We have customers with big assembly lines who move 10 t fixtures between stations by crane and forklift. Their automation teams want a driverless cart that goes under a fixture, lifts it, carries it to the next station and puts it down. It has to drive sideways as well as forwards and turn on the spot, because there's no room to swing round. The load's centre can be up to 150 mm off the middle lengthwise.

Fixture undersides are 760 mm above the floor, and we want them carried at least 30 mm clear of their stands. They have locating pockets at the corners of a 2,580 x 1,360 mm rectangle. Keep the cart within 3.8 x 2.4 m over everything that sticks out, and light enough for a 5 t crane. Laden, it should do at least 15 m/min in clear aisles. The floors are indoor concrete with dips of up to 5 mm under a wheel. It must run an 8-hour shift and then charge at the existing stations: two 140 x 20 mm contacts, one above the other at 50 mm pitch, centred 205 mm above the floor at the middle of one long side, 80 A. Routes are marked with magnetic tape and station tags. It has to meet ISO 3691-4. If it dies in an aisle, people must be able to put the load down and tow it away. Two fitters with a crane should be able to swap the battery without taking the cart apart.

We'd build about 20 a year, to order. It's a mid-priced machine: cost matters, but a stopped line costs the customer more. We're a steel fabrication and machining shop. There's no money for dies, moulds or casting patterns at this volume, and we don't make gearboxes or motors. Can you work out a design?

The designer's answer:

I budget 4 t for the cart. With 10 t on it, that puts 3.5 t, or 34 kN, on each of four wheels. The height is the hard part: drives, lift and deck must all fit under 760 mm.

**Sideways under ten tonnes**

Two fixed driven wheels with castors cannot drive sideways. Wheels with slanted rollers can, but then 3.5 t stands on one or two narrow rollers. I choose four plain wheels, each driven and steered, 2,600 mm apart lengthwise and 1,342 mm across. Turning on the spot needs atan(1,300/671) = 63° of steering and sideways travel needs 90°, so ±120° is enough.

The bought polyurethane tyre is 300 x 180 mm and rated at 5 t. Laden rolling resistance at an assumed 2.5% is 137 x 0.025 = 3.4 kN. A 1.5 kW servo motor through a 100:1 planetary reducer gives 430 N m, or 2.9 kN per wheel and 11.5 kN in all. The reducer reaches into the wheel. Two opposed tapered roller bearings on hollow spindles carry the load, and six pins in polyurethane bushes turn the rim, so the reducer's shaft carries torque only.

Turning a standing tyre costs about 0.7 x 34 kN x 180/4 mm = 1.1 kN m. On a rough floor (friction 0.9) under 4.8 t it is 1.9 kN m. A 1 kW motor, a 150:1 gearbox and a 20-tooth pinion on a 100-tooth slewing ring give 1.5 kN m rated and 2.1 peak. At peak the pinion passes 2,100/5 = 420 N m, and the gearbox allows 500. An upright motor, 155 mm long on a gearbox whose top is at 479 mm, would reach 634 mm, while the lowered deck's frame comes down to 535. So the gearbox is right-angled and the motor lies down.

On four rigid wheels the cart would rock. Each wheel module therefore slides on four posts under disc springs, 4 x 700 = 2,800 N/mm, with 18 mm of travel. A 5 mm dip changes each laden spring set by a quarter of that, or 3.5 kN out of 34. The empty cart rests on its rebound stops; there I estimate that about 2 kN stays on the wheel over the dip.

**Lifting near the wheels**

One jack in the middle would load the frame 1,300 mm from the wheels and take the battery's place. Four lifting points 435 mm from the wheels cut the bending to a third. Linked screw jacks would need shafts through the battery bay. At 30% efficiency and 10 mm/s they would also draw 111 kN x 0.01 m/s / 0.3 = 3.7 kW. I use four double-acting cylinders of 80 mm bore with 150 mm stroke. A 12 L/min pack moves them at 10 mm/s through a flow divider.

With a deck of about 1.3 t, each cylinder carries 28 kN. The off-centre load adds 98 x 150/(4 x 865) = 4 kN at its end, giving 3.3 t on a cylinder. Pressure sensors stop the pump at 4 t on one cylinder or 11 t on the deck. At the 10 MPa relief, less the 3 MPa held over the pistons, the four push 164 kN, which puts (16.7 + 2.7)/4 = 4.9 t on a tyre. Oil at 3 MPa over the pistons holds the deck down when its load is at one end. Spherical rod heads keep bending off the rods, and four 60 mm guide posts take the side loads. The wheel brakes can stop 14 t at about 1.5 m/s², which pushes each post with 4.3 kN. At 202 mm from the bush's middle that is about 42 MPa.

**Frame and deck**

Both are mainly S355 box section and laser-cut plate, welded. At 20 a year no die pays, and tube needs only sawing and drilling. Welding distorts, so the seats for posts and guides are milled 2 mm deep afterwards. The long beams are 200 x 100 x 10 and the side beams 150 x 100 x 10. With the load off-centre, one corner's 32 kN x 435 mm, shared by stiffness, gives about 36 MPa in the long beam, against 355 at yield. Weld fatigue and sag aren't shown and have to be worked out.

The deck has 120 mm deep tubes under 10 mm plate. Two domes and two pins stand at the fixture's pockets on screwed discs. The discs are 2 mm proud, so a flat fixture rests on them. At the heavy end that is 27 kN each, 425 mm outboard of the cylinders, and about 82 MPa in the deck's long tubes.

Covers and skins are 3 mm S235, laser-cut and folded where needed. Spindles, rims, posts and cylinders are turned, with their bearing and seal surfaces ground. Motors, reducers, slewing rings, bearings, valves and most of the electronics are bought. The safety edges' hollow rubber is drawn to a section of its own, which would need an extrusion die, so a maker's stock section must replace it.

**Power and stopping**

A 51.2 V, 400 Ah battery holds 20.5 kWh, and a shift at a mean 2 kW takes 16. It stands between the long beams. Power and signals run along the floor in separate ducts, with the hoses tied down beside them. Each traction cable rises through its slewing ring and winds in a level loop.

Rubber safety edges on all four sides leave 35 mm to stop in. At 10 m/min, 0.1 s of reaction takes 17 mm and braking 9 mm, so 26 mm in all. At 20 m/min the stop takes 70 mm. That speed is therefore allowed only while scanners on two opposite corners find 600 mm clear all round. Each corner has a stop button. A stop opens two contactors in series, closes the wheel brakes and shuts the holding valves.

**Building and servicing it**

The frame is welded, machined and painted. Wheel modules are built on the bench, raised into their bays and screwed from above. Cylinders and guides follow, then hydraulics and electrics, skins and covers, and last the deck. For a battery change, the two main deck hatches, the lids over battery and fuses and the charging hatch come off. The leads are unplugged, four screws are undone from above and the crane lifts the battery out. The opening leaves only 7 mm on each side of it, so it needs guiding.

**Check against the brief**

- Payload of 10 t, 150 mm off centre: met for static load, at 3.3 of 4 t per cylinder and 3.8 of 5 t per tyre. An 11 t test follows.
- Sideways travel and turning on the spot: met, with ±120° of steering.
- Entry under 760 mm: met once the remote control is off the deck. The domes are then the highest point, at 709 mm with the deck down.
- 30 mm clear: met. The discs rise to 817 mm; less 9 mm of spring sink and some tyre squash, about 45 mm remains.
- Locating pockets: met, at 2,580 x 1,360 mm.
- 3.8 x 2.4 m: met, at 3.44 x 2.14 m over the safety edges.
- 5 t crane: met on the 4 t estimate, to be weighed. The lifting eyes are pulled across their threads, which plain eye bolts aren't meant for, so four swivelling M36 ones made for side pull come with the cart. Two of the four may carry it all, 2 t each, so each is bought with a side-load rating of 2.5 t or more. They are screwed in only for lifting, so they are ordered apart from the model's parts. Their seats must stand on the sockets but are wider than the 46 mm holes in the side skins, so those holes must be widened to suit. The slings must hang from a spreader, or they lean on the deck's edge.
- 15 m/min: missed, at 10, until the scanners sit lower. Then 20 in clear aisles.
- 5 mm dips: met by calculation.
- 8-hour shift: met if the 2 kW mean holds, to be tested.
- Charging contacts: met for an empty cart, in size, pitch, height and 80 A. A laden one stands 9 mm lower, so it must put its load down first unless the buyer confirms that the stations allow for that.
- Tape and tags: sensors fitted on all four sides and a tag reader underneath, to be tested.
- ISO 3691-4: not met until the edges and scanners are changed, then to be tested.
- Dead cart: an outside 24 V battery and a key switch release the brakes or sink the deck. It can be towed only the way its wheels stand, so after a turn on the spot not at all. That is a miss: each wheel's steering needs a hand drive within reach from outside. The cart's ends also lack towing eyes, which must be added. To be tested.
- Battery swap: met in layout, to be timed.
- Cost: not costed; bought parts and shop hours must be priced before release.

I accept none of the weak spots. The long sides' safety edges stop at the wheel openings, so the last 0.55 m at each end has none. A foot could get under a wheel there, so the edges must run on across the openings, on removable pieces, and round the corners, which are bare too. The scanners look out about 540 mm above the floor and miss anything lower, so routes where things may lie about run at 10 m/min. Someone may fall on any route, so the scanners must sit low enough to see a person lying down, with a clear view past the charging plate. Until then the cart runs at 10 everywhere. Their brackets also trim about 2° from each edge of the view, which the lower mounts must leave free. Steering has no brake; if the gearboxes can't be shown to hold the wheels' direction through a stop, the motors need brakes. At the relief setting the tyres have almost no margin, so it must be set lower or a stronger tyre found. On a rough floor steering uses 1.9 of its 2.1 kN m at an assumed friction, which must be measured, and a stronger drive fitted if it proves higher.

The longer edges, their stock rubber, lower scanners, hand drives, towing eyes, the lower relief setting or stronger tyres, and wider holes for the lifting eyes are not in the model that follows, and it is not released until they are. Three things about them have to be worked out: how the added edges' switches join the stop circuit and still unplug, as each corner board takes only one edge; where a low scanner sees past the body without standing out beyond the edges; and how a crank reaches the steering motors, which lie about 400 mm behind the side skins.

design.py (build123d, millimetres) builds the pieces and their assembly, and ends with product, the parts list, where each made piece names the folder of its shop programs. Its other words: bodies: what moves as one, the first standing still; joins: how the copies of a body hold; joints: a tree, each at 0 in the pose drawn; stops: copies that meet at the end of a range; couples: gears, screws, belts and cables; rolls: how it runs on the floor; springs: their two ends; order: each copy with the way it comes from, and how far; show: about six seconds of the product at work; along: threaded on before the wire is fixed; carries: the load of its use; yearly: how many are made in a year; spec: the ratings, loads, sizes and flows of such a product; drives: what moves each axis; tools: tool points with their payload; harnesses: wires and cables with their ends, holds and runs, cut to length. Part 1 of 6:

FILE: design.py
"""Omnidirectional 10 t lifting AGV: a welded frame on four sprung, steered drive wheels, under a deck on four cylinders."""

from math import acos, atan2, cos, degrees, hypot, pi, radians, sin, sqrt, tan

from build123d import *


# Places are given for the +X +Y quarter and mirrored. The control door is at +X, the charging plate at -Y.
CORNERS = [(1, -1), (1, 1), (-1, 1), (-1, -1)]
SCANNER_CORNERS, PLAIN_CORNERS = CORNERS[0::2], CORNERS[1::2]
BOTH = (-1, 1)

# ---- Body
BODY_X, BODY_Y, BODY_CUT = 1660, 1010, 105  # half length, half width, corner cut
BODY_Z0, BODY_Z1 = 60, 510
SKIN_T, PANEL_T, SKIN_FLANGE, SEAM = 3, 5, 48, 1
CORNER_FLANGE, CORNER_SCREW, CORNER_SCREW_Z = 35, 20, (135, 285, 485)
CORNER_HALF = BODY_CUT / sqrt(2)
SIDE_HALF, END_HALF = BODY_X - BODY_CUT - CORNER_FLANGE, BODY_Y - BODY_CUT - CORNER_FLANGE
ARCH_X0, ARCH_X1, ARCH_Z, ARCH_CUT = 1105, 1435, 280, 45
SOCKET_X, SOCKET_Z, SOCKET_D, SOCKET_HOLE = 1110, 437, 50, 46
SIDE_POSTS, END_POST, END_POST_IN, SKIN_SCREW_Z, SKIN_SCREW_IN = (385, 1050), 385, 15, 285, 40
SIDE_SCREWS = [s * x for s in BOTH for x in (*SIDE_POSTS, SIDE_HALF - SKIN_SCREW_IN)]
END_SCREWS = [s * y for s in BOTH for y in (END_POST, END_HALF - SKIN_SCREW_IN)]
FLANGE_SCREW_IN, COVER_SCREW_IN, COVER_SCREW_OFF = 30, 62, 18
COVER_HOLE = 7.5  # takes up the scatter of M6 holes that stand metres apart
COVER_SCREW_X, COVER_SCREW_Y = (-1440, -720, 0, 720, 1440), 775
COVER_SEAM_X = 1120  # the covers over the wheels come off by themselves
# Lids in the middle cover, under the deck's hatches, and a hatch in the rear skin: size, opening, screws
BATTERY_LID, BATTERY_OPENING, BATTERY_LID_SCREWS = (1270, 634), (1190, 620), [(a * 618, y) for a in BOTH for y in (-250, 0, 250)]
BAY_LID, BAY_OPENING, BAY_LID_SCREWS = (240, 580), (210, 500), [(a * 80, b * 272) for a, b in CORNERS]
REAR_HATCH, REAR_OPENING, REAR_HATCH_SCREWS = (480, 290), (430, 270), [(a * 228, b * 125) for a, b in CORNERS]
STOP_Z, LAMP_Z, BUTTON_D, BUTTON_HOLE, BUTTON_DEPTH = 302, 190, 22, 22.3, 50  # IEC 60947-5-1 panel holes
HATCH_W, HATCH_H, HATCH_Z, HATCH_LAP, HATCH_OPENING_H = 580, 225, 237, 28, 213
HATCH_SCREWS = [(a * 276, b * 99) for a in BOTH for b in BOTH]
HATCH_LATCHES = [(-100, 86), (100, 86)]
HOOK_X, HOOK_T = 235, 5  # two hooks carry each side hatch on its opening's lower edge
CHARGE_W, CHARGE_H, CHARGE_T, CHARGE_DROP, CONTACT_PITCH = 250, 104, 20, 32, 50
CHARGE_SCREWS, CONTACT_SCREWS = [(a * 80, b * 35) for a in BOTH for b in BOTH], [(-50, 0), (0, 0), (50, 0)]
DOOR_W, DOOR_H, DOOR_Z, DOOR_SWING = 670, 312, 284, 110
DOOR_OPENING = (-324, 268, 150, 420)
SCREEN_AT, SCREEN_W, SCREEN_H, SCREEN_CUT = (-140, 300), 227, 163, (215, 152)
SELECTORS = [(20, 394), (80, 394), (140, 394), (20, 325)]
AMBER_AT, GREEN_AT, START_AT, RESET_AT, KEY_AT, LOCK_AT = (110, 352), (170, 352), (100, 295), (160, 295), (50, 245), (245, 290)
DOOR_CONTROLS = [*SELECTORS, START_AT, RESET_AT, KEY_AT, AMBER_AT, GREEN_AT]
HINGE_Y, HINGE_OUT, HINGE_Z, HINGE_H, HINGE_SCREW = -DOOR_W / 2 - 3, 12, (180, 388), 70, (19, 22)
HINGE_SCREW_Z = [z + s * HINGE_SCREW[1] for z in HINGE_Z for s in BOTH]
LOCK_DEPTH, CAM_T, COAT_ROOM = 12, 3, 0.4
EDGE_Z, SIDE_EDGE, END_EDGE, EDGE_CAP_T = 88, 2204, 1754, 3
SIDE_EDGE_SCREWS, END_EDGE_SCREWS = (-1060, -530, 0, 530, 1060), (-760, -250, 250, 760)
SIDE_EDGE_LEAD, END_EDGE_LEAD, EDGE_LEAD_HOLE, RAIL_T = 880, END_POST, 10, 8
SCANNER_IN, SCANNER_TOP, SCANNER_LEAD = 46, 83, (28, -80)
SCANNER_HOLE, SCANNER_SOCKET_AT, SCANNER_SOCKET_L = 20, (1310, 980), 44  # its M12 plug passes the cover, and parts above the wheel opening
ANTENNA_AT = (290, 330)  # on the rear skin
BRACKET_W, BRACKET_BACK = 100, 96
BRACKET_SCREWS = [(s * 35, -118) for s in BOTH]
SCANNER_SCREWS = [(a * 28, -SCANNER_IN + b * 26) for a in BOTH for b in BOTH]

# ---- Frame; tubes are (width, height, wall, corner radius)
BEAM, GIRDER, HEADER = (100, 150, 10, 16), (100, 200, 10, 16), (100, 80, 8, 16)
SILL, DUCT = (40, 60, 5, 8), (50, 40, 4)
FRAME_X, FRAME_Y, FRAME_Z = BODY_X - SKIN_T, BODY_Y - SKIN_T, BODY_Z1 - SKIN_T
BEAM_Z0, BEAM_Z, HEADER_Z0 = FRAME_Z - BEAM[1], FRAME_Z - BEAM[1] / 2, FRAME_Z - HEADER[1]
BAY_X, BAY_Y = FRAME_X - BEAM[0], FRAME_Y - BEAM[0]
LONG_Y, CROSS_X, BEAM_SHORT = END_POST, 700, 5
LONG_IN, LONG_OUT = LONG_Y - BEAM[0] / 2, LONG_Y + BEAM[0] / 2
BAY_MIDDLE = (LONG_OUT + BAY_Y) / 2
POST_T, POST_FLANGE = 5, 95
SILL_Z, SILL_TOP = BODY_Z0 + SILL[1] / 2, BODY_Z0 + SILL[1]
BEARER_X, END_BEARER_Y, FLOOR_T = (200, 940), 315, 6
FLOOR_Z = SILL_TOP + FLOOR_T
PLATE_T, WHEEL_PLATE_T, SEAT_TOP = 20, 25, 489
SPOT_FACE = 2  # seats of posts and guides are milled this deep once frame and deck are welded
WHEEL_PLATE_Z = FRAME_Z - WHEEL_PLATE_T
DIAPHRAGM_X, DIAPHRAGM_T, DIAPHRAGM_Z0 = 970, 10, 325
DIAPHRAGM_Z1 = SEAT_TOP - PLATE_T
WALL_T, WALL_Y = 2, END_POST - END_POST_IN + SILL[1] / 2  # walls shut the electrics off from the wheel bays
BRUSH, BRUSH_AT = (140, 60), [(810, 398), (790, 280)]  # their cable ways: size, and places in y and z
WALL_TIE, EDGE_LEAD_IN = (575, 298), 90
POWER_DUCT_Y, SIGNAL_DUCT_Y, DUCT_L = 345, 430, 1100
VENT_D = 6
SIDE_BEAM_L, END_BEAM_L = 2 * (SIDE_HALF - BEAM_SHORT), 2 * (END_HALF - BEAM_SHORT)
SIDE_SILL_L, END_SILL_L = 2 * (ARCH_X0 - 5), 2 * (BODY_Y - BODY_CUT - POST_FLANGE)
END_BEARER_X0, END_BEARER_X1 = BEARER_X[1] + SILL[0] / 2, FRAME_X - SILL[0]

# ---- Wheel modules
WHEEL_X, WHEEL_Y, WHEEL_R, WHEEL_W, RIM_R = 1300, BAY_MIDDLE, 150, 180, 125
STEER, STEER_RANGE = 15, 120
MODULE, RING_TEETH, PINION_TEETH, BACKLASH, ROOT_FILLET = 4, 100, 20, 0.3, 1.8
MESH = MODULE * (RING_TEETH + PINION_TEETH) / 2
GEAR_RATIO, REDUCTION, STEER_REDUCTION = RING_TEETH / PINION_TEETH, 100, 150
SPLINE, SPLINE_R = (8, 36, 42, 7), 0.5  # ISO 14 straight splines on both gear units: count, minor and major diameter, width; corner radius
SKIM = 0.5  # ground off each seat of the fork and the mounting plate
FORK_T, FORK_R, LUG_R, LUG_W = 25 - SKIM, 200, 224, 24
LEG_FACE, LEG_R, LEG_BORE, SETTING_T = 118, 120, 180, 2
RING_Z, RING_H, RING_STEP, RING_BORE, RING_RACE = 300, 45, 10, 262, 325
FORK_Z, LEG_Y, SPINDLE_Y = RING_Z - FORK_T, LEG_FACE - FORK_T, LEG_FACE + SETTING_T
OUTER_PCD, INNER_PCD, RING_SCREWS, DOWEL_D, DOWEL_L, DIAMOND_D = 362, 288, 8, 10, 30, 9.85
MOUNT_Z, MOUNT_T = RING_Z + RING_H + RING_STEP, 25 - 2 * SKIM
MOUNT_TOP = MOUNT_Z + MOUNT_T
POST_X, POST_Y, SPRING_D = 190, 165, 80
SPRING_POSTS = [(a * POST_X, b * POST_Y) for a, b in CORNERS]
POST_BUSH, FOOT_BUSH, POST_PLAY = (35, 39, 30), (25, 28, 25), 0.06  # ISO 3547 wrapped bushes: bore, outside, length; the play comes off the post
POST_TOP, POST_FOOT, BUMP = WHEEL_PLATE_Z + SPOT_FACE, 290, 18
POST_HEAD_D, POST_HEAD_T, POST_PCD, POST_SINK_D, POST_SINK = 72, 16, 54, 18, 11
SPRING_L, DISCS = 58, 10  # with its two washers the stack is 61 long when free; that preload carries the empty cart
SLEEVE_TOP, SLEEVE_STEP = POST_TOP - POST_HEAD_T - SPRING_L, POST_FOOT + FOOT_BUSH[2] + 3
SLEEVE_D, SLEEVE_PCD, END_WASHER_T, END_THREAD = 45, 60, 4, 26
LIMIT_R, LIMIT_ANGLE, LIMIT_Z, LIMIT_L = 216, 124.5, 302, 90  # the fork's lug trips a switch at 121 degrees
STOP_R, STOP_ANGLE, STOP_PIN_D, STOP_PIN_BODY, STOP_PIN_L, STOP_PIN_TIGHT = 220, 131, 25, 28, 75, 0.05  # and meets a pin at 124
ENCODER_ANGLE, ENCODER_PILOT, ENCODER_PCD, ENCODER_PINION_Z, ENCODER_FACE, SET_SCREW_Z = 156, 36, 60, 322, 14, 27
ENCODER_HUB_D, ENCODER_HUB_H, ENCODER_SHAFT = 28, 42, 10
GEARBOX_H, GEARBOX_HALF, GEARBOX_PILOT, GEARBOX_OFFSET = 100, 60, 90, 32  # the pinion passes the pilot's bore, so the drive lifts out whole
GEARBOX_SCREWS = [(x, s * 38) for x in (-62, 45) for s in BOTH]
STEER_MOTOR_W, STEER_MOTOR_L, STEER_LEAD = 80, 155, 125
STEER_MOTOR_SCREWS = [(a * 32, b * 32) for a in BOTH for b in BOTH]
PINION_Z, PINION_W = 303, 44
BEARING_BORE, BEARING_D, BEARING_W, CUP_W, CUP_Y = 160, 220, 38, 30, 38  # ISO 355 bearing 32932
RIM_BORE, CUP_SHOULDER, RIB_BORE, RIM_RIB = BEARING_D - 0.04, 208, 120, (-35, -17)
DISC_D, DISC_T, DISC_FACE, DISC_HUB = 200, 20, 5, 56
DRIVE_PCD, DRIVE_PIN_D, DRIVE_PIN_HOLE, DRIVE_BUSH_D = 160, 16, 15.95, 25
SPINDLE_BORE, SPINDLE_PCD, SPINDLE_PLAY, FLANGE_R, FLANGE_T = 144, 206, 0.03, 115, 12
REDUCER_Y, MOTOR_Y = SPINDLE_Y + FLANGE_T, SPINDLE_Y + 2 * FLANGE_T
MOTOR_D, MOTOR_L, MOTOR_PCD, MOTOR_ROOM, BRAKE_AT, BRAKE_L = 135, 150, 160, 108, 90, 30
MOTOR_KEY = (6, 12.3)  # DIN 6885, on the 19 mm shafts
MOTOR_LEAD = (108, 86)  # along the motor, above its axis
CAP_T, CAP_PCD, SPINDLE_COVER_T = 8, 121, 4
BRIDGE_H, BRIDGE_W, BRIDGE_T, BRIDGE_SCREW = 118, 30, 6, 112

# ---- Lift
LIFT_X, LIFT_Y, GUIDE_Y, LIFT_DOWN, LIFT_UP = 865, 675, 508, 80, 70
PAD_Z, PAD_T, PAD_DRAINS = 675, 25, [(a * 100, y) for a in BOTH for y in (-220, 120)]
BORE, ROD_D, BARREL_D, BARREL_L, HEAD_THREAD = 80, 50, 100, 277, 85
HEAD_D, HEAD_T, HEAD_PCD, HEAD_SINK, HEAD_SINK_D, SEAT_HOLE = 200, 25, 165, 17, 26, 130
BASE_H, VALVE_H, VALVE_W, VALVE_SOCKET = 30, 44, 64, 70
ROD_PORT_THREAD, ROD_PORT_DROP, ELBOW_OUT, ELBOW_L = 10, 57, 15, 40  # DIN 3852 form Z port, M10 x 1
RECESS_D, RECESS_W, RECESS_RAMP = 83, 12, 5  # that port opens into a recess, so the piston's seal (81.6 free) passes it untouched
PORT_THREAD, FITTING_L, VALVE_PORTS = 14, 36, [(0, 0), (-20, 0)]  # DIN 3852 form Z port, M14 x 1.5
VALVE_SCREWS = [(a * 23, b * 23) for a in BOTH for b in BOTH]
PISTON_Z, PISTON_L, ROD_L = 353, 45, 290
NECK_D, NECK_L, NECK_RAMP = 46, 30, 8  # the head's seals (48.6 free) clear the rod's neck and its flats, and open on a polished 14 degree cone
ROD_FLATS, ROD_FLATS_L, SPANNER_HOLE = 41, 28, 8
HEAD_NOSE = SEAT_TOP - PISTON_Z - LIFT_UP
BALL_R, BALL_TOP, ROD_HEAD_D = 80, 21, 70
KEEPER_D, KEEPER_T, KEEPER_PILOT, KEEPER_TUBE = 75, 10, 7, (26.9, 2.6)
KEEPER_DISC, KEEPER_SPRING_H = (71, 36, 4), 9.3  # two DIN 2093 A71 discs in series, 11.2 high when free
GUIDE_D, GUIDE_BUSH_D, GUIDE_BUSH_L, GUIDE_PLAY = 60, 70, 100, 0.4  # the play comes off the post
HOUSING_D, HOUSING_Z0, HOUSING_FLANGE_D, HOUSING_FLANGE, HOUSING_PCD = 84, 400, 128, 12, 106
HOUSING_Z, POST_SOCKET_Z = SEAT_TOP - SPOT_FACE, PAD_Z + SPOT_FACE
POST_SOCKET_L, POST_SOCKET_BORE, POST_SOCKET_FLANGE, POST_SOCKET_PCD = POST_SOCKET_Z - BODY_Z1 - LIFT_DOWN, 62, (140, 18), 112
GUIDE_PILOT_D, GUIDE_PILOT_H, POST_TIGHT = 68, 15, 0.06
STROKE_SENSOR_FEET, STROKE_SOCKET = (0, 62), (20, 24)  # the socket's mouth: from the sensor's middle, above its underside
# Openings in the floor, through which each stroke sensor and holding valve comes out with its plug
STROKE_OPENING, STROKE_OPENING_OFF = (84, 44), 24
VALVE_OPENING, VALVE_OPENING_X, VALVE_COVER, VALVE_COVER_SCREWS = (144, 100), LIFT_X - 32, (164, 150), [(a * 50, b * 63) for a, b in CORNERS]
# Seal grooves: (lower edge, width, root diameter)
WIPER, ROD_SEAL, ROD_BAND, HEAD_RING = (18, 5, 58), (1, 8, 60), (-30, 15, 53), (-43, 4.8, 74.4)
WIPER_MOUTH, WIPER_H = 55.5, 8  # open housing to ISO 6195 type A: the lip stands 1 above the head
PISTON_SEAL, PISTON_BANDS = (-26.5, 8, 68), [(-41, 10, 77), (-14, 10, 77)]

# ---- Deck
DECK_X, DECK_Y, DECK_CUT, DECK_Z, DECK_T = 1650, 1000, 95, 745, 10
UNDER_Z = DECK_Z - DECK_T
RIM_BAR = (20, 30)
SUB_X, SUB_Y, SUB_CUT = 1550, 900, 80
EDGE_TUBE, DECK_TUBE = (60, 120, 6, 9), (80, 120, 8, 12)
SUB_Z = UNDER_Z - DECK_TUBE[1] / 2
RUNNER_Y, RIB_X, TIE_X = 375, (140, 695, 1035), (695, 1035, 1230)  # the battery lifts out between the inner ties
RIB_Y0, RIB_Y1 = RUNNER_Y + DECK_TUBE[0] / 2, SUB_Y - EDGE_TUBE[0]
STIFFENER, STIFFENER_X, LEDGE = (80, 80, 6, 9), (-420, -185, -95, 160, 420), (960, 15, 25)
LIFTING_IN, LIFTING_Y = 130, 250  # plugged threads for ISO 3266 M12 eye bolts in the main hatches
KEEPER_Z = PAD_Z + PAD_T + KEEPER_SPRING_H
MAIN_HATCH_Y, SHORT_HATCH, LONG_HATCH = 395, (-TIE_X[2], -RIB_X[0]), (-RIB_X[0], TIE_X[2])
SHORT_HATCH_SCREWS, LONG_HATCH_SCREWS = (-1135, -840, -240), (-40, 400, 840, 1135)
LIFT_HATCH = (RIB_X[2] - RIB_X[1], 250)
LIFT_HATCH_SCREWS = [(a * 148, b * 103) for a in BOTH for b in BOTH]
LOCATOR_X, LOCATOR_Y, LOCATOR_D, LOCATOR_T, LOCATOR_PCD, LOCATOR_STUD = 1290, 680, 220, 12, 170, 18
PIN_H, PIN_BASE_D, PIN_BASE_H, PIN_FLATS = 22, 26, 6, 22
REMOTE_AT, REMOTE_TURN = (1492, -437), 20

# ---- Units on the floor: places, and half pitches of their feet
FOOT_T = 4
BATTERY, BATTERY_FEET, BATTERY_PORT_Z = (1100, 600, 340), (570, 250), 120
BATTERY_BUS_Y, BATTERY_ENABLE_Y, BATTERY_PAD_W, BATTERY_PAD_T = 120, 75, 60, 12
DRIVE, DRIVE_AT, DRIVE_FEET, DRIVE_PORT_Z = (220, 200, 76), (400, 795), (120, 60), 46
DRIVE_PORTS = {"traction": (80, 23), "traction encoder": (46, 12), "angle": (20, 12), "outer limit": (-2, 8),
               "inner limit": (-24, 8), "steering encoder": (-46, 12), "steering": (-80, 23)}  # place across, thread
DRIVE_SUPPLY, DRIVE_CONTROL = -70, 30
BOARD, BOARD_AT, BOARD_FEET, STANDOFF_H = (160, 100, 1.6), (470, 560), (74, 44), 10
SWITCHGEAR_X, SWITCHGEAR_FEET, POLE, POLE_H, LINK_T, TAP_FUSE_H = (990, 1090, 1190), (0, 40), 22, 60, 3, 14
DISTRIBUTOR, DISTRIBUTOR_X, DISTRIBUTOR_FEET = (110, 160), 875, (20, 90)
CHARGE_RELAY_AT, CHARGE_DIODE_AT = (65, -750), (165, -750)
CHARGE_LINK_AT = ((CHARGE_RELAY_AT[0] + CHARGE_DIODE_AT[0]) / 2, CHARGE_RELAY_AT[1])
ISOLATOR, ISOLATOR_AT, ISOLATOR_DROP, ISOLATOR_SCREWS = (76, 60, 70), (1585, -140), 55, [(s * 48, 0) for s in BOTH]
ISOLATOR_SHELF, ISOLATOR_POLES = 16, [(s * POLE, -55) for s in BOTH]
RECOVERY_AT, ISOLATOR_PANEL_X = [(-115, 20), (-115, -28)], (-150, 70)  # key switch and 24 V socket beside the isolator; the ends of their bracket
SHIELD_T, SHIELD_H = 2, 90  # clear shields over the live links and poles
BUS_PILLARS, CHARGING_PILLARS = [(x, s * 42) for x in (945, 1240) for s in BOTH], [(CHARGE_LINK_AT[0], CHARGE_LINK_AT[1] + s * 42) for s in BOTH]
CONVERTER, CONVERTER_AT, CONVERTER_FEET = (160, 80, 50), (1080, 170), (60, 50)
RAIL_X, RAIL_L, RAIL_H, RAIL_FEET = 1440, 640, 7.5, (0, 265)  # IEC 60715 rail, 35 x 7.5
CONTROL_D, CONTROL_H = 100, 70
RADIO, SAFETY, PLC = (-210, 80), (-30, 240), (175, 150)  # place along the rail, width
PACK_X, PACK_FEET, PACK_MOUNT_H, PACK_AXIS, PACK_PORTS = -1230, (60, 135), 20, 125, 60
PACK_BOLTS = [(a * 66, b * 66) for a in BOTH for b in BOTH]
DIVIDER, DIVIDER_X, DIVIDER_FEET, DIVIDER_PORT = (140, 90, 90), -845, (45, 68), 30
GALLERY_PORT, GALLERY_Z = 58, 68  # the gallery that joins the four rod sides
GUIDANCE_X, GUIDANCE_Y, TAG_AT, SENSOR_SCREW = 1530, 860, (1080, -170), 45
CLIP_Y, CLIP_X, CONDUIT_CLIP_D = 945, (1420, 1180, 850), 15
LOOP_CLIP, CLIP_D, CLIP_TAB = (-20, 195), 13, 15
TIE_MOUNTS, MOUNT_BRIDGE = [(-20, 190), (-110, 190), (-230, 190)], 6
# Tie bridges cut in the floor: x, y, direction of the cable, corners
TIES = {"traction": (740, 855, 0, CORNERS), "steering": (740, 760, 0, CORNERS), "lift": (700, 570, 0, CORNERS), "signal": (800, 400, 165, CORNERS),
        "hose": (420, 650, 0, CORNERS), "hose middle": (0, 650, 0, CORNERS[:2]), "bay": (1200, 265, 0, CORNERS[:2]),
        "power": (680, 280, 150, [*CORNERS[:2], CORNERS[3]]), "pack": (1100, 270, 165, CORNERS[2:]), "rear end": (1400, 270, 0, CORNERS[2:]),
        "track": (1400, 215, 0, CORNERS[2:3]), "track bay": (1100, 215, 165, CORNERS[2:3]), "track floor": (780, 345, 150, CORNERS[2:3]),
        "side track": (140, 760, 115, PLAIN_CORNERS), "edge": (780, 920, 0, PLAIN_CORNERS), "edge middle": (610, 780, 90, PLAIN_CORNERS),
        "battery": (960, 125, 0, CORNERS[:1]), "coils": (1170, 80, 0, CORNERS[:1]), "front edge": (1525, 260, 90, CORNERS[:1]),
        "door": (1570, 200, 90, CORNERS[:1]), "door rail": (1570, 80, 90, CORNERS[1:2]), "battery bus": (1040, 95, 0, CORNERS[1:2]),
        "return": (500, 676, 0, CORNERS), "return middle": (60, 676, 0, CORNERS[:2]), "isolator": (1190, 125, 0, CORNERS[:1]),
        "key": (1350, 360, 0, CORNERS[1:2]), "charge": (85, 730, 0, CORNERS[3:]), "charge coil": (90, 570, 90, CORNERS[:1])}

# Standard screws: clearance hole, cap head diameter, key size
SCREW = {3: (3.4, 5.5, 2.5), 4: (4.5, 7, 3), 5: (5.5, 8.5, 4), 6: (6.6, 10, 5), 8: (9, 13, 6), 10: (11, 16, 8),
         12: (13.5, 18, 10), 16: (17.5, 24, 14), 20: (22, 30, 17)}
CLINCH = {5: (6.4, 8.7, 2), 6: (8.7, 11, 4)}  # self-clinching nuts: hole, diameter, height
SINK = 2.24  # ISO 10642 head, in diameters
UP, DOWN = (Align.CENTER, Align.CENTER, Align.MIN), (Align.CENTER, Align.CENTER, Align.MAX)


# ---- Sketches and features that the pieces share
def polar(radius, angle):
    return radius * cos(radians(angle)), radius * sin(radians(angle))


def circle_of(diameter, count, start=0):
    return [polar(diameter / 2, start + 360 * k / count) for k in range(count)]


def mirrored(x, y):
    """A point and its mirror images, each once."""
    return list(dict.fromkeys((a * x, b * y) for a, b in CORNERS))


def shifted(points, x, y):
    return [(u + x, v + y) for u, v in points]


def both_halves(half):
    return half + [(p[0], -p[1], *p[2:]) for p in half[::-1]]


def level(z):
    return Plane.XY.offset(z)


def underside(z):
    """Looks down; its x is X and its y is -Y."""
    return Plane((0, 0, z), x_dir=(1, 0, 0), z_dir=(0, 0, -1))


def outside(y):
    """Looks toward +Y; its x is -X and its y is Z."""
    return Plane((0, y, 0), x_dir=(-1, 0, 0), z_dir=(0, 1, 0))


def outline(points, plane=Plane.XY):
    """A sketch through corners (x, y), or (x, y, radius) where they are rounded."""
    turn = sum(a[0] * b[1] - b[0] * a[1] for a, b in zip(points, [*points[1:], points[0]]))
    with BuildSketch(plane) as sketch:
        Polygon(*[p[:2] for p in (points if turn > 0 else points[::-1])], align=None)
        for x, y, radius in (p for p in points if len(p) == 3):
            fillet(sketch.vertices().sort_by_distance((x, y, 0))[0], radius)
    return sketch.sketch


def half_section(points):
    """A sketch to revolve about Z, through (r, z); (r, z, radius) is reached by an arc."""
    with BuildSketch(Plane.XZ) as sketch:
        with BuildLine():
            for a, b in zip(points, [*points[1:], points[0]]):
                if len(b) == 3:
                    RadiusArc(a[:2], b[:2], b[2])
                else:
                    Line(a[:2], b)
        make_face()
    return sketch.sketch


def tube_section(tube):
    width, height, wall, radius = tube
    with BuildSketch(Plane.YZ) as sketch:
        RectangleRounded(width, height, radius)
        RectangleRounded(width - 2 * wall, height - 2 * wall, radius - wall, mode=Mode.SUBTRACT)
    return sketch.sketch


def folded(path, thickness, plane):
    """The section of a sheet that lies left of a path, bent at an inside radius of one thickness."""
    ways = [(Vector(b) - Vector(a)).normalized() for a, b in zip(path, path[1:])]
    near, far = [], []
    for point, before, after in zip(path, [ways[0], *ways], [*ways, ways[-1]]):
        across = Vector(-before.Y - after.Y, before.X + after.X) * (thickness / (1 + before.dot(after)))
        turn = before.cross(after).Z
        radii = [(), ()] if abs(turn) < 1e-6 else [(2 * thickness,), (thickness,)][::1 if turn > 0 else -1]
        near.append((*point, *radii[0]))
        far.append((point[0] + across.X, point[1] + across.Y, *radii[1]))
    return outline(near + far[::-1], plane)


def gear_outline(teeth, root_fillet=0):
    """Involute teeth of 20 degrees, the first on +X."""
    pitch = MODULE * teeth / 2
    base, root, tip = pitch * cos(radians(20)), pitch - 1.25 * MODULE, pitch + MODULE

    def half_angle(radius):
        pressure = acos(min(base / radius, 1))
        return degrees((pi * MODULE / 2 - BACKLASH) / (2 * pitch) + tan(radians(20)) - radians(20) - tan(pressure) + pressure)

    foot = max(base, root)
    radii = [foot, foot + 0.45 * (tip - foot), tip]
    with BuildSketch() as tooth:
        with BuildLine():
            for s in BOTH:
                ThreePointArc(*[polar(r, s * half_angle(r)) for r in radii])
                Line(*[polar(r, s * half_angle(foot)) for r in (root - 1, foot)])
            CenterArc((0, 0), tip, -half_angle(tip), 2 * half_angle(tip))
            Line(*[polar(root - 1, s * half_angle(foot)) for s in BOTH])
        make_face()
    with BuildSketch() as sketch:
        Circle(root)
        with PolarLocations(0, teeth):
            add(tooth.sketch)
        if root_fillet:
            fillet([v for v in sketch.vertices() if abs(hypot(v.X, v.Y) - root) < 0.01], root_fillet)
    return sketch.sketch


def spline_outline(plane, play=0):
    """A hub's opening, or with play its shaft; they centre on the minor diameter."""
    count, minor, major, width = SPLINE
    with BuildSketch(plane) as sketch:
        with PolarLocations(minor / 2, count):
            Rectangle(major - minor + 2, width - 3 * play)
        Circle((minor - play) / 2)
        Circle(major / 2 - 5 * play, mode=Mode.INTERSECT)
        fillet(sketch.vertices().filter_by(lambda v: hypot(v.X, v.Y) > minor / 2 + 1), SPLINE_R)
    return sketch.sketch


def groove(seat, radius):
    """The four corners of a seal groove in a face of that radius, from below."""
    z, width, root = seat
    return [(radius, z), (root / 2, z), (root / 2, z + width), (radius, z + width)]


def stud(diameter, pitch, z, length):
    """From a shoulder at z to the axis: relief, thread and chamfer. A negative length points down."""
    way, radius = (1 if length > 0 else -1), diameter / 2
    core, relief = radius - 0.8 * pitch, z + way * 1.6 * pitch
    return [(core, z), (core, relief), (radius, relief), (radius, z + length - way * 0.8 * pitch), (core, z + length), (0, z + length)]


def centre_hole(z):
    """Left in a lower end by the lathe's tailstock."""
    revolve(half_section([(0, z), (4, z), (0, z + 7)]), Axis.Z, mode=Mode.SUBTRACT)


def holes(plane, points, diameter, depth):
    with Locations(plane), Locations(*points):
        Cylinder(diameter / 2, depth, align=DOWN, mode=Mode.SUBTRACT)


def screw_holes(plane, points, size, depth):
    holes(plane, points, SCREW[size][0], depth)


def sunk_holes(plane, points, size, depth):
    with Locations(plane), Locations(*points):
        CounterSinkHole(SCREW[size][0] / 2, SINK * size / 2, depth, counter_sink_angle=90)


def bosses(plane, points, diameter, height):
    with Locations(plane), Locations(*points):
        Cylinder(diameter / 2, height, align=UP)


def spanner_flats(across, top, length):
    with Locations(level(top)), Locations(*mirrored(0, across)):
        Box(across, across, length, align=DOWN, mode=Mode.SUBTRACT)


def spanner_holes(plane, points):
    """Blind holes for a pin spanner."""
    holes(plane, points, SPANNER_HOLE, SPANNER_HOLE)
    with Locations(plane.offset(-SPANNER_HOLE)), Locations(*points):
        Cone(0, SPANNER_HOLE / 2, 0.3 * SPANNER_HOLE, align=DOWN, mode=Mode.SUBTRACT)


def rounded(width, height, radius, plane=Plane.XY, at=(0, 0)):
    with BuildSketch(plane) as sketch, Locations(at):
        RectangleRounded(width, height, radius)
    return sketch.sketch


def octagon(x, y, cut):
    return [(x - cut, -y), (x, cut - y), (x, y - cut), (x - cut, y), (cut - x, y), (-x, y - cut), (-x, cut - y), (cut - x, -y)]


def mitres(length, width):
    """The plan of one side of an eight-sided frame; its long edge is toward +Y."""
    short = length / 2 - width * tan(radians(22.5))
    return outline([(-short, -width / 2), (short, -width / 2), (length / 2, width / 2), (-length / 2, width / 2)])


def vent(tube):
    holes(outside(tube[0] / 2), [(0, 0)], VENT_D, tube[2])


def corner_wing(side, inset=0):
    """The plane of a corner's side flange, its origin on the body's edge; the corner's face looks toward +Y."""
    normal = Vector(side, 1, 0).normalized()
    return Plane(Vector(side * CORNER_HALF, 0, 0) - normal * inset, x_dir=(side, -1, 0), z_dir=normal)


def corner_path(inset, flange):
    half = CORNER_HALF - inset * tan(radians(22.5))
    tip = corner_wing(1, inset).from_local_coords((flange, 0, 0))
    return [(tip.X, tip.Y), (half, -inset), (-half, -inset), (-tip.X, tip.Y)]


ORIGIN = [(0, 0)]
OUTER_HOLES, INNER_HOLES = circle_of(OUTER_PCD, RING_SCREWS, 22.5), circle_of(INNER_PCD, RING_SCREWS, 22.5)
SPINDLE_HOLES, MOTOR_HOLES, CAP_HOLES = circle_of(SPINDLE_PCD, 6), circle_of(MOTOR_PCD, 4, 45), circle_of(CAP_PCD, 8, 22.5)
RACE_DOWELS, GEAR_DOWELS = circle_of(INNER_PCD, 2, 90), circle_of(OUTER_PCD, 2)
DRIVE_PINS, JACKING_HOLES = circle_of(DRIVE_PCD, 6), circle_of(SPINDLE_PCD, 2, 90)
POST_HOLES, SLEEVE_HOLES = circle_of(POST_PCD, 4, 45), circle_of(SLEEVE_PCD, 4, 45)
POST_SCREWS, SLEEVE_SCREWS = ([p for post in SPRING_POSTS for p in shifted(pattern, *post)] for pattern in (POST_HOLES, SLEEVE_HOLES))
FRAME_CLIP_HOLES = [(LOOP_CLIP[0], s * (LOOP_CLIP[1] - CLIP_TAB)) for s in BOTH]
HEAD_HOLES, HOUSING_HOLES, LOCATOR_HOLES = circle_of(HEAD_PCD, 4, 45), circle_of(HOUSING_PCD, 4, 45), circle_of(LOCATOR_PCD, 4)
GUIDE_AT, POST_SOCKET_HOLES = (0, GUIDE_Y - LIFT_Y), circle_of(POST_SOCKET_PCD, 4, 45)
ENCODER_AT, ENCODER_HOLES = polar(MESH, ENCODER_ANGLE), circle_of(ENCODER_PCD, 3)
LIMITS, STOP_PINS = [polar(LIMIT_R, s * LIMIT_ANGLE) for s in BOTH], [polar(STOP_R, s * STOP_ANGLE) for s in BOTH]
COVER_ROWS = (LONG_Y + COVER_SCREW_OFF, BODY_Y - COVER_SCREW_IN)
SIDE_COVER_SCREWS = [(x, y) for x in COVER_SCREW_X[1:-1] for y in COVER_ROWS]
WHEEL_COVER_SCREWS = [*[(COVER_SCREW_X[-1], y) for y in COVER_ROWS], *[(BODY_X - COVER_SCREW_IN, y) for y in (COVER_ROWS[0], COVER_SCREW_Y)]]
LID_SCREWS = [*BATTERY_LID_SCREWS, *[p for s in BOTH for p in shifted(BAY_LID_SCREWS, s * LIFT_X, 0)]]
MIDDLE_COVER_SCREWS = [(x, s * (LONG_Y - COVER_SCREW_OFF)) for s in BOTH
                       for x in (COVER_SCREW_IN - BODY_X, *COVER_SCREW_X[1:-1], BODY_X - COVER_SCREW_IN)]
VALVE_COVERS = mirrored(VALVE_OPENING_X, LIFT_Y)
FLOOR_COVER_SCREWS = [p for at in VALVE_COVERS for p in shifted(VALVE_COVER_SCREWS, *at)]
STROKE_SENSOR_SCREWS = [p for at in mirrored(LIFT_X, GUIDE_Y) for p in shifted(mirrored(*STROKE_SENSOR_FEET), *at)]
UNIT_SCREWS = [*[p for at in mirrored(*DRIVE_AT) for p in shifted(mirrored(*DRIVE_FEET), *at)],
               *[p for x in SWITCHGEAR_X for p in shifted(mirrored(*SWITCHGEAR_FEET), x, 0)],
               *[p for at in (CHARGE_RELAY_AT, CHARGE_DIODE_AT) for p in shifted(mirrored(*SWITCHGEAR_FEET), *at)],
               *shifted(mirrored(*DISTRIBUTOR_FEET), DISTRIBUTOR_X, 0),
               *shifted(mirrored(*CONVERTER_FEET), *CONVERTER_AT),
               *shifted(mirrored(*DIVIDER_FEET), DIVIDER_X, 0)]
CONTACT_HOLES = [p for s in BOTH for p in shifted(CONTACT_SCREWS, 0, s * CONTACT_PITCH / 2)]
RAIL_SCREWS, PACK_MOUNTS = shifted(mirrored(*RAIL_FEET), RAIL_X, 0), shifted(mirrored(*PACK_FEET), PACK_X, 0)
BOARD_HOLES = [*mirrored(*BOARD_FEET), (0, 0)]
STANDOFFS = [p for at in mirrored(*BOARD_AT) for p in shifted(BOARD_HOLES, *at)]
GUIDANCE_SENSORS = [(GUIDANCE_X, 0, 90), (0, GUIDANCE_Y, 0), (-GUIDANCE_X, 0, 90), (0, -GUIDANCE_Y, 0)]
UNDER_SENSORS = [*GUIDANCE_SENSORS, (*TAG_AT, 0)]
SENSOR_SCREWS = [p for x, y, turn in UNDER_SENSORS for p in shifted(circle_of(2 * SENSOR_SCREW, 2, turn), x, y)]
EDGE_LEAD_WAYS = [(s * x, s * y) for x, y in ((SIDE_EDGE_LEAD, BODY_Y - EDGE_LEAD_IN), (EDGE_LEAD_IN - BODY_X, END_EDGE_LEAD)) for s in BOTH]


# ---- Frame weldment; tubes lie along X about their middle, with +Y outward
def beam_top(inset):
    """A place across a rim beam's top, given from the body's outside."""
    return BEAM[0] / 2 + SKIN_T - inset


def make_side_beam():
    with BuildPart() as beam:
        extrude(tube_section(BEAM), SIDE_BEAM_L / 2, both=True)
        holes(level(BEAM[1] / 2), [(x, beam_top(FLANGE_SCREW_IN)) for x in SIDE_SCREWS], 6, BEAM[2])
        holes(level(BEAM[1] / 2), [(x, beam_top(COVER_SCREW_IN)) for x in COVER_SCREW_X], 6, BEAM[2])
        holes(underside(-BEAM[1] / 2), [(s * x, -beam_top(BODY_Y - CLIP_Y - CLIP_TAB)) for s in BOTH for x in CLIP_X], 6, BEAM[2])
        holes(underside(-BEAM[1] / 2), [(-SCANNER_SOCKET_AT[0], -beam_top(BODY_Y - SCANNER_SOCKET_AT[1] + CLIP_TAB))], 6, BEAM[2])
        holes(outside(BEAM[0] / 2), [(s * SOCKET_X, SOCKET_Z - BEAM_Z) for s in BOTH], SOCKET_D, BEAM[0])
    return beam.part


def make_end_beam():
    cover_screws = (LONG_Y - COVER_SCREW_OFF, LONG_Y + COVER_SCREW_OFF, COVER_SCREW_Y)
    with BuildPart() as beam:
        extrude(tube_section(HEADER), END_BEAM_L / 2, both=True)
        holes(level(HEADER[1] / 2), [(x, beam_top(FLANGE_SCREW_IN)) for x in END_SCREWS], 6, HEADER[2])
        holes(level(HEADER[1] / 2), [(s * x, beam_top(COVER_SCREW_IN)) for s in BOTH for x in cover_screws], 6, HEADER[2])
    return beam.part


def make_long_beam():
    with BuildPart() as beam:
        extrude(tube_section(GIRDER), BAY_X, both=True)
        holes(level(GIRDER[1] / 2), [(x, COVER_SCREW_OFF) for x in COVER_SCREW_X], 6, GIRDER[2])
        holes(level(GIRDER[1] / 2), [(x, -COVER_SCREW_OFF) for x in COVER_SCREW_X[1:-1]], 6, GIRDER[2])
    return beam.part


def vented_tube(tube, length):
    with BuildPart() as piece:
        extrude(tube_section(tube), length / 2, both=True)
        vent(tube)
    return piece.part


def make_cross_beam():
    return vented_tube(GIRDER, 2 * LONG_IN)


def make_outrigger():
    with BuildPart() as beam:
        extrude(tube_section(BEAM), (BAY_Y - LONG_OUT) / 2, both=True)
        holes(underside(-BEAM[1] / 2), ORIGIN, 6, BEAM[2])
    return beam.part


def sill(length, screws, lead):
    with BuildPart() as piece:
        extrude(tube_section(SILL), length / 2, both=True)
        holes(outside(SILL[0] / 2), [(x, EDGE_Z - SILL_Z) for x in screws], 5, SILL[2])
        holes(outside(SILL[0] / 2), [(-lead, EDGE_Z - SILL_Z)], EDGE_LEAD_HOLE, SILL[0])
    return piece.part


def make_side_sill():
    return sill(SIDE_SILL_L, SIDE_EDGE_SCREWS, SIDE_EDGE_LEAD)


def make_end_sill():
    return sill(END_SILL_L, END_EDGE_SCREWS, END_EDGE_LEAD)


def frame_post(top, screws):
    """Screws are (place along the wall from the post's middle, height above the floor)."""
    with BuildPart() as post:
        extrude(tube_section(SILL), (top - SILL_TOP) / 2, both=True)
        holes(outside(SILL[0] / 2), [(z - (top + SILL_TOP) / 2, along) for along, z in screws], 5, SILL[2])
    return post.part


def make_side_post():
    return frame_post(BEAM_Z0, [(0, SKIN_SCREW_Z)])


def make_end_post():  # all four are drilled alike, and one carries the door
    hinge = HINGE_SCREW[0] - HINGE_Y - END_POST + END_POST_IN
    return frame_post(HEADER_Z0, [*[(s * END_POST_IN, SKIN_SCREW_Z) for s in BOTH], *[(hinge, z) for z in HINGE_SCREW_Z]])


def make_floor_bearer():
    return vented_tube(SILL, 2 * (FRAME_Y - SILL[0]))


def make_end_bearer():
    return vented_tube(SILL, END_BEARER_X1 - END_BEARER_X0)


def make_cable_duct():
    width, height, wall = DUCT
    with BuildPart() as duct:
        Box(DUCT_L, width, height, align=UP)
        with Locations((0, 0, wall)):
            Box(DUCT_L, width - 2 * wall, height, align=UP, mode=Mode.SUBTRACT)
    return duct.part


def make_floor():
    x0, x1, y0, y1 = DIAPHRAGM_X + 5, END_BEARER_X1 - SEAM, WALL_Y + 5, FRAME_Y - SILL[0] - SEAM
    half = [(x0, -y1, 10), (x0, -y0, 10), (x1, -y0, 10), (x1, y0, 10), (x0, y0, 10), (x0, y1, 10)]
    top = level(FLOOR_T)
    with BuildPart() as floor:
        extrude(outline(half + [(-x, -y, r) for x, y, r in half]), FLOOR_T)
        with BuildSketch():
            with Locations(*[Location((a * x, b * y), a * b * turn) for x, y, turn, corners in TIES.values() for a, b in corners]):
                with Locations((0, -8), (0, 8)):
                    Circle(4)
            with Locations(*VALVE_COVERS):
                RectangleRounded(*VALVE_OPENING, 10)
            with Locations(*mirrored(LIFT_X - STROKE_OPENING_OFF, GUIDE_Y)):
                RectangleRounded(*STROKE_OPENING, 6)
        extrude(amount=FLOOR_T, mode=Mode.SUBTRACT)
        holes(top, UNIT_SCREWS + RAIL_SCREWS + STROKE_SENSOR_SCREWS + FLOOR_COVER_SCREWS + PACK_MOUNTS + BUS_PILLARS + CHARGING_PILLARS, 6, FLOOR_T)
        screw_holes(top, mirrored(*BATTERY_FEET), 10, FLOOR_T)
        holes(top, STANDOFFS, 3, FLOOR_T)
        screw_holes(top, SENSOR_SCREWS, 6, FLOOR_T)
        holes(top, [p[:2] for p in UNDER_SENSORS], 30, FLOOR_T)
        holes(top, EDGE_LEAD_WAYS, 12, FLOOR_T)
    return floor.part


def make_battery_pad():  # welded under the floor and tapped, so that the battery is freed and fixed from above
    with BuildPart() as pad:
        extrude(rounded(BATTERY_PAD_W, BATTERY_PAD_W, 6), BATTERY_PAD_T)
        holes(level(BATTERY_PAD_T), ORIGIN, 10, BATTERY_PAD_T)
    return pad.part


CORNER_POST_PATH = corner_path(SKIN_T, POST_FLANGE)


def make_corner_post():
    with BuildPart() as post:
        extrude(folded(CORNER_POST_PATH, POST_T, level(BODY_Z0)), FRAME_Z - BODY_Z0 - 4)
        extrude(rounded(70, STOP_Z - LAMP_Z + 70, 20, outside(0), (0, (STOP_Z + LAMP_Z) / 2)), -20, mode=Mode.SUBTRACT)
        for s in BOTH:
            wing, notch = corner_wing(s, SKIN_T), CORNER_FLANGE + BEAM_SHORT
            corners = [(notch, BEAM_Z0), (POST_FLANGE + 1, BEAM_Z0), (POST_FLANGE + 1, BODY_Z1), (notch, BODY_Z1)]
            extrude(outline([(u, -s * z) for u, z in corners], wing), 2 * POST_T, both=True, mode=Mode.SUBTRACT)
            holes(wing, [(CORNER_SCREW, -s * z) for z in CORNER_SCREW_Z], 5, POST_T)
            holes(wing, [(CORNER_FLANGE + SKIN_SCREW_IN, -s * SKIN_SCREW_Z)], 5, POST_T)
    return post.part


def make_wheel_plate():
    x0, x1, y1, cut, top = -POST_X - SPRING_D / 2, BAY_X - WHEEL_X, BAY_Y - WHEEL_Y, 80, level(WHEEL_PLATE_T)
    notch = [(x0, 80), (-172, 80, 10)]  # the steering gearbox rises into it
    with BuildPart() as plate:
        extrude(outline(both_halves([(x1, y1 - cut), (x1 - cut, y1), (x0, y1), *notch])), WHEEL_PLATE_T)
        holes(top, ORIGIN, 220, WHEEL_PLATE_T)
        screw_holes(top, POST_SCREWS, 10, WHEEL_PLATE_T)
        holes(top, POST_SCREWS, POST_SINK_D, POST_SINK)
        holes(underside(0), SPRING_POSTS, POST_HEAD_D + 4, SPOT_FACE)
        sunk_holes(top, FRAME_CLIP_HOLES, 6, WHEEL_PLATE_T)
    return plate.part


def make_cylinder_seat():
    top = level(PLATE_T)
    with BuildPart() as seat:
        extrude(outline(shifted(octagon(LIFT_X - CROSS_X - BEAM[0] / 2, BAY_Y - BAY_MIDDLE, 5), 0, BAY_MIDDLE - LIFT_Y)), PLATE_T)
        holes(top, ORIGIN, SEAT_HOLE, PLATE_T)
        extrude(rounded(SEAT_HOLE + 26, 26, 10), PLATE_T, mode=Mode.SUBTRACT)  # the cylinder's elbow passes here
        holes(top, HEAD_HOLES, 16, PLATE_T)
        holes(top, [GUIDE_AT], HOUSING_D, PLATE_T)
        holes(top, [GUIDE_AT], HOUSING_FLANGE_D + 4, SPOT_FACE)
        holes(top, shifted(HOUSING_HOLES, *GUIDE_AT), 10, PLATE_T)
    return seat.part


def make_diaphragm():  # it and the cross wall are drawn in the cart's y and z
    with BuildPart() as plate:
        extrude(outline([(LONG_OUT, DIAPHRAGM_Z0), (BAY_Y, DIAPHRAGM_Z0), (BAY_Y, DIAPHRAGM_Z1), (LONG_OUT, DIAPHRAGM_Z1)]), DIAPHRAGM_T / 2, both=True)
        extrude(rounded(BRUSH[0] + 14, BRUSH[1] + 14, 22, at=BRUSH_AT[0]), DIAPHRAGM_T, both=True, mode=Mode.SUBTRACT)
    return plate.part


def make_cross_wall():
    girder, top, floor_edge, conduit = FRAME_Z - GIRDER[1], DIAPHRAGM_Z1 - 20, FRAME_Y - SILL[0], BEAM_Z0 - 34
    notch = [(CLIP_Y + 20, BEAM_Z0), (CLIP_Y + 20, conduit, 10), (CLIP_Y - 20, conduit, 10), (CLIP_Y - 20, BEAM_Z0)]
    with BuildPart() as wall:
        extrude(outline([(WALL_Y - WALL_T, FLOOR_Z), (floor_edge, FLOOR_Z), (floor_edge, SILL_TOP), (FRAME_Y - SEAM, SILL_TOP), (FRAME_Y - SEAM, BEAM_Z0), *notch,
                         (BAY_Y - SEAM, BEAM_Z0), (BAY_Y - SEAM, top), (LONG_OUT + SEAM, top), (LONG_OUT + SEAM, girder), (WALL_Y - WALL_T, girder)]),
                WALL_T / 2, both=True)
        for place in BRUSH_AT:
            extrude(rounded(*BRUSH, 15, at=place), WALL_T, both=True, mode=Mode.SUBTRACT)
        holes(level(WALL_T / 2), shifted(mirrored(0, 8), *WALL_TIE), 8, WALL_T)
    return wall.part


def make_long_wall():  # drawn in the cart's x and z
    girder, step = FRAME_Z - GIRDER[1], BAY_X + SEAM
    with BuildPart() as wall:
        extrude(outline([(DIAPHRAGM_X, FLOOR_Z), (END_BEARER_X1, FLOOR_Z), (END_BEARER_X1, HEADER_Z0), (step, HEADER_Z0), (step, girder),
                         (DIAPHRAGM_X, girder)]), WALL_T / 2, both=True)
    return wall.part


def make_isolator_bracket():  # hangs behind the door, between the hand and the isolator's poles
    with BuildPart() as bracket:
        extrude(outline(both_halves([(x, ISOLATOR_DROP) for x in ISOLATOR_PANEL_X])), -PANEL_T)
        holes(level(0), RECOVERY_AT, BUTTON_HOLE, PANEL_T)
        extrude(rounded(ISOLATOR[0] + 2, ISOLATOR[1] + 2, 3), -PANEL_T, mode=Mode.SUBTRACT)
        holes(level(0), ISOLATOR_SCREWS, 5, PANEL_T)
    return bracket.part


def make_lifting_socket():
    radius, length = SOCKET_D / 2 - 0.1, BEAM[0]
    with BuildPart() as socket:  # takes an ISO 3266 M36 eye bolt
        revolve(half_section([(19, 0), (radius - 2, 0), (radius, -2), (radius, 2 - length), (radius - 2, -length),
                              (19, -length), (19, -50), (18, -50), (18, -2), (19, -2)]), Axis.Z)
    return socket.part


# ---- Skins and covers. Their outer face lies at y = 0 and looks toward +Y.
SKIN_PATH = [(0, BODY_Z0), (0, BODY_Z1), (-SKIN_FLANGE, BODY_Z1)]
CORNER_COVER_PATH = corner_path(0, CORNER_FLANGE)
BRACKET_PATH = [(-BRACKET_BACK - 36, 0), (SKIN_T - BRACKET_BACK, 0), (SKIN_T - BRACKET_BACK, SCANNER_TOP), (-2, SCANNER_TOP)]


def skin_blank(half, screws, edge_screws, lead):
    extrude(folded(SKIN_PATH, SKIN_T, Plane.YZ), half - SEAM, both=True)
    holes(level(BODY_Z1), [(x, -FLANGE_SCREW_IN) for x in screws], COVER_HOLE, SKIN_T)
    screw_holes(outside(0), [(x, SKIN_SCREW_Z) for x in screws], 6, SKIN_T)
    holes(outside(0), [(x, EDGE_Z) for x in edge_screws], COVER_HOLE, SKIN_T)
    holes(outside(0), [(-lead, EDGE_Z)], EDGE_LEAD_HOLE, SKIN_T)

def make_side_skin():
    arch = [(ARCH_X0, 0), (ARCH_X1, 0), (ARCH_X1, ARCH_Z - ARCH_CUT), (ARCH_X1 - ARCH_CUT, ARCH_Z),
            (ARCH_X0 + ARCH_CUT, ARCH_Z), (ARCH_X0, ARCH_Z - ARCH_CUT)]
    with BuildPart() as skin:
        skin_blank(SIDE_HALF, SIDE_SCREWS, SIDE_EDGE_SCREWS, SIDE_EDGE_LEAD)
        for s in BOTH:
            extrude(outline([(s * x, z) for x, z in arch], outside(0)), -SKIN_T, mode=Mode.SUBTRACT)
        holes(outside(0), [(s * SOCKET_X, SOCKET_Z) for s in BOTH], SOCKET_HOLE, SKIN_T)
        extrude(rounded(HATCH_W - 2 * HATCH_LAP, HATCH_OPENING_H, 10, outside(0), (0, HATCH_Z)), -SKIN_T, mode=Mode.SUBTRACT)
        holes(outside(0), shifted(HATCH_SCREWS, 0, HATCH_Z), CLINCH[6][0], SKIN_T)
    return skin.part


def make_door_skin():
    y0, y1, z0, z1 = DOOR_OPENING
    with BuildPart() as skin:
        skin_blank(END_HALF, END_SCREWS, END_EDGE_SCREWS, END_EDGE_LEAD)
        extrude(rounded(y1 - y0, z1 - z0, 10, outside(0), ((y0 + y1) / 2, (z0 + z1) / 2)), -SKIN_T, mode=Mode.SUBTRACT)
        holes(outside(0), [(HINGE_Y - HINGE_SCREW[0], z) for z in HINGE_SCREW_Z], COVER_HOLE, SKIN_T)
    return skin.part


def make_rear_skin():
    with BuildPart() as skin:
        skin_blank(END_HALF, END_SCREWS, END_EDGE_SCREWS, END_EDGE_LEAD)
        holes(outside(0), [ANTENNA_AT], BUTTON_HOLE, SKIN_T)
        extrude(rounded(*REAR_OPENING, 10, outside(0), (0, DOOR_Z)), -SKIN_T, mode=Mode.SUBTRACT)
        holes(outside(0), shifted(REAR_HATCH_SCREWS, 0, DOOR_Z), CLINCH[6][0], SKIN_T)
    return skin.part


def make_corner_cover():
    with BuildPart() as cover:
        extrude(folded(CORNER_COVER_PATH, SKIN_T, level(BODY_Z0)), FRAME_Z - BODY_Z0)
        holes(outside(0), [(0, STOP_Z), (0, LAMP_Z)], BUTTON_HOLE, SKIN_T)
        for s in BOTH:
            screw_holes(corner_wing(s), [(CORNER_SCREW, -s * z) for z in CORNER_SCREW_Z], 6, SKIN_T)
    return cover.part


def on_corner(points):
    """Points of the +X +Y corner's own frame, in the cart's plan."""
    frame = Plane((BODY_X - BODY_CUT / 2, BODY_Y - BODY_CUT / 2, 0), x_dir=(1, -1, 0))
    return [tuple(frame.from_local_coords(p))[:2] for p in points]


COVER_X, COVER_Y = BODY_X - SKIN_FLANGE - SEAM, BODY_Y - SKIN_FLANGE - SEAM


def make_side_cover():  # its slots let it slide out past the rods and guide posts
    x, slot = COVER_SEAM_X - SEAM, HOUSING_D / 2 + 2
    half = [(LIFT_X - slot, LONG_Y + SEAM), (LIFT_X - slot, LIFT_Y), (LIFT_X + slot, LIFT_Y), (LIFT_X + slot, LONG_Y + SEAM), (x, LONG_Y + SEAM), (x, COVER_Y)]
    with BuildPart() as cover:
        extrude(outline(half + [(-u, v) for u, v in half[::-1]]), SKIN_T)
        holes(level(SKIN_T), SIDE_COVER_SCREWS, COVER_HOLE, SKIN_T)
        holes(level(SKIN_T), [(s * LIFT_X, LIFT_Y) for s in BOTH], HEAD_D + 4, SKIN_T)
    return cover.part


def wheel_cover_blank(side):
    corners = [(COVER_SEAM_X, LONG_Y + SEAM), (COVER_X, LONG_Y + SEAM), (COVER_X, END_HALF), (BODY_X, END_HALF), (BODY_X, BODY_Y - BODY_CUT),
               (BODY_X - BODY_CUT, BODY_Y), (SIDE_HALF, BODY_Y), (SIDE_HALF, COVER_Y), (COVER_SEAM_X, COVER_Y)]
    extrude(outline([(side * x, y) for x, y in corners]), SKIN_T)
    holes(level(SKIN_T), [(side * x, y) for x, y in WHEEL_COVER_SCREWS], COVER_HOLE, SKIN_T)


def make_wheel_cover():
    with BuildPart() as cover:
        wheel_cover_blank(1)
    return cover.part


def make_scanner_cover():
    with BuildPart() as cover:
        wheel_cover_blank(-1)
        holes(level(SKIN_T), [(-u, v) for u, v in on_corner(BRACKET_SCREWS)], CLINCH[5][0], SKIN_T)
        holes(level(SKIN_T), [(-u, v) for u, v in on_corner([(-SCANNER_LEAD[0], SCANNER_LEAD[1])])], SCANNER_HOLE, SKIN_T)
    return cover.part
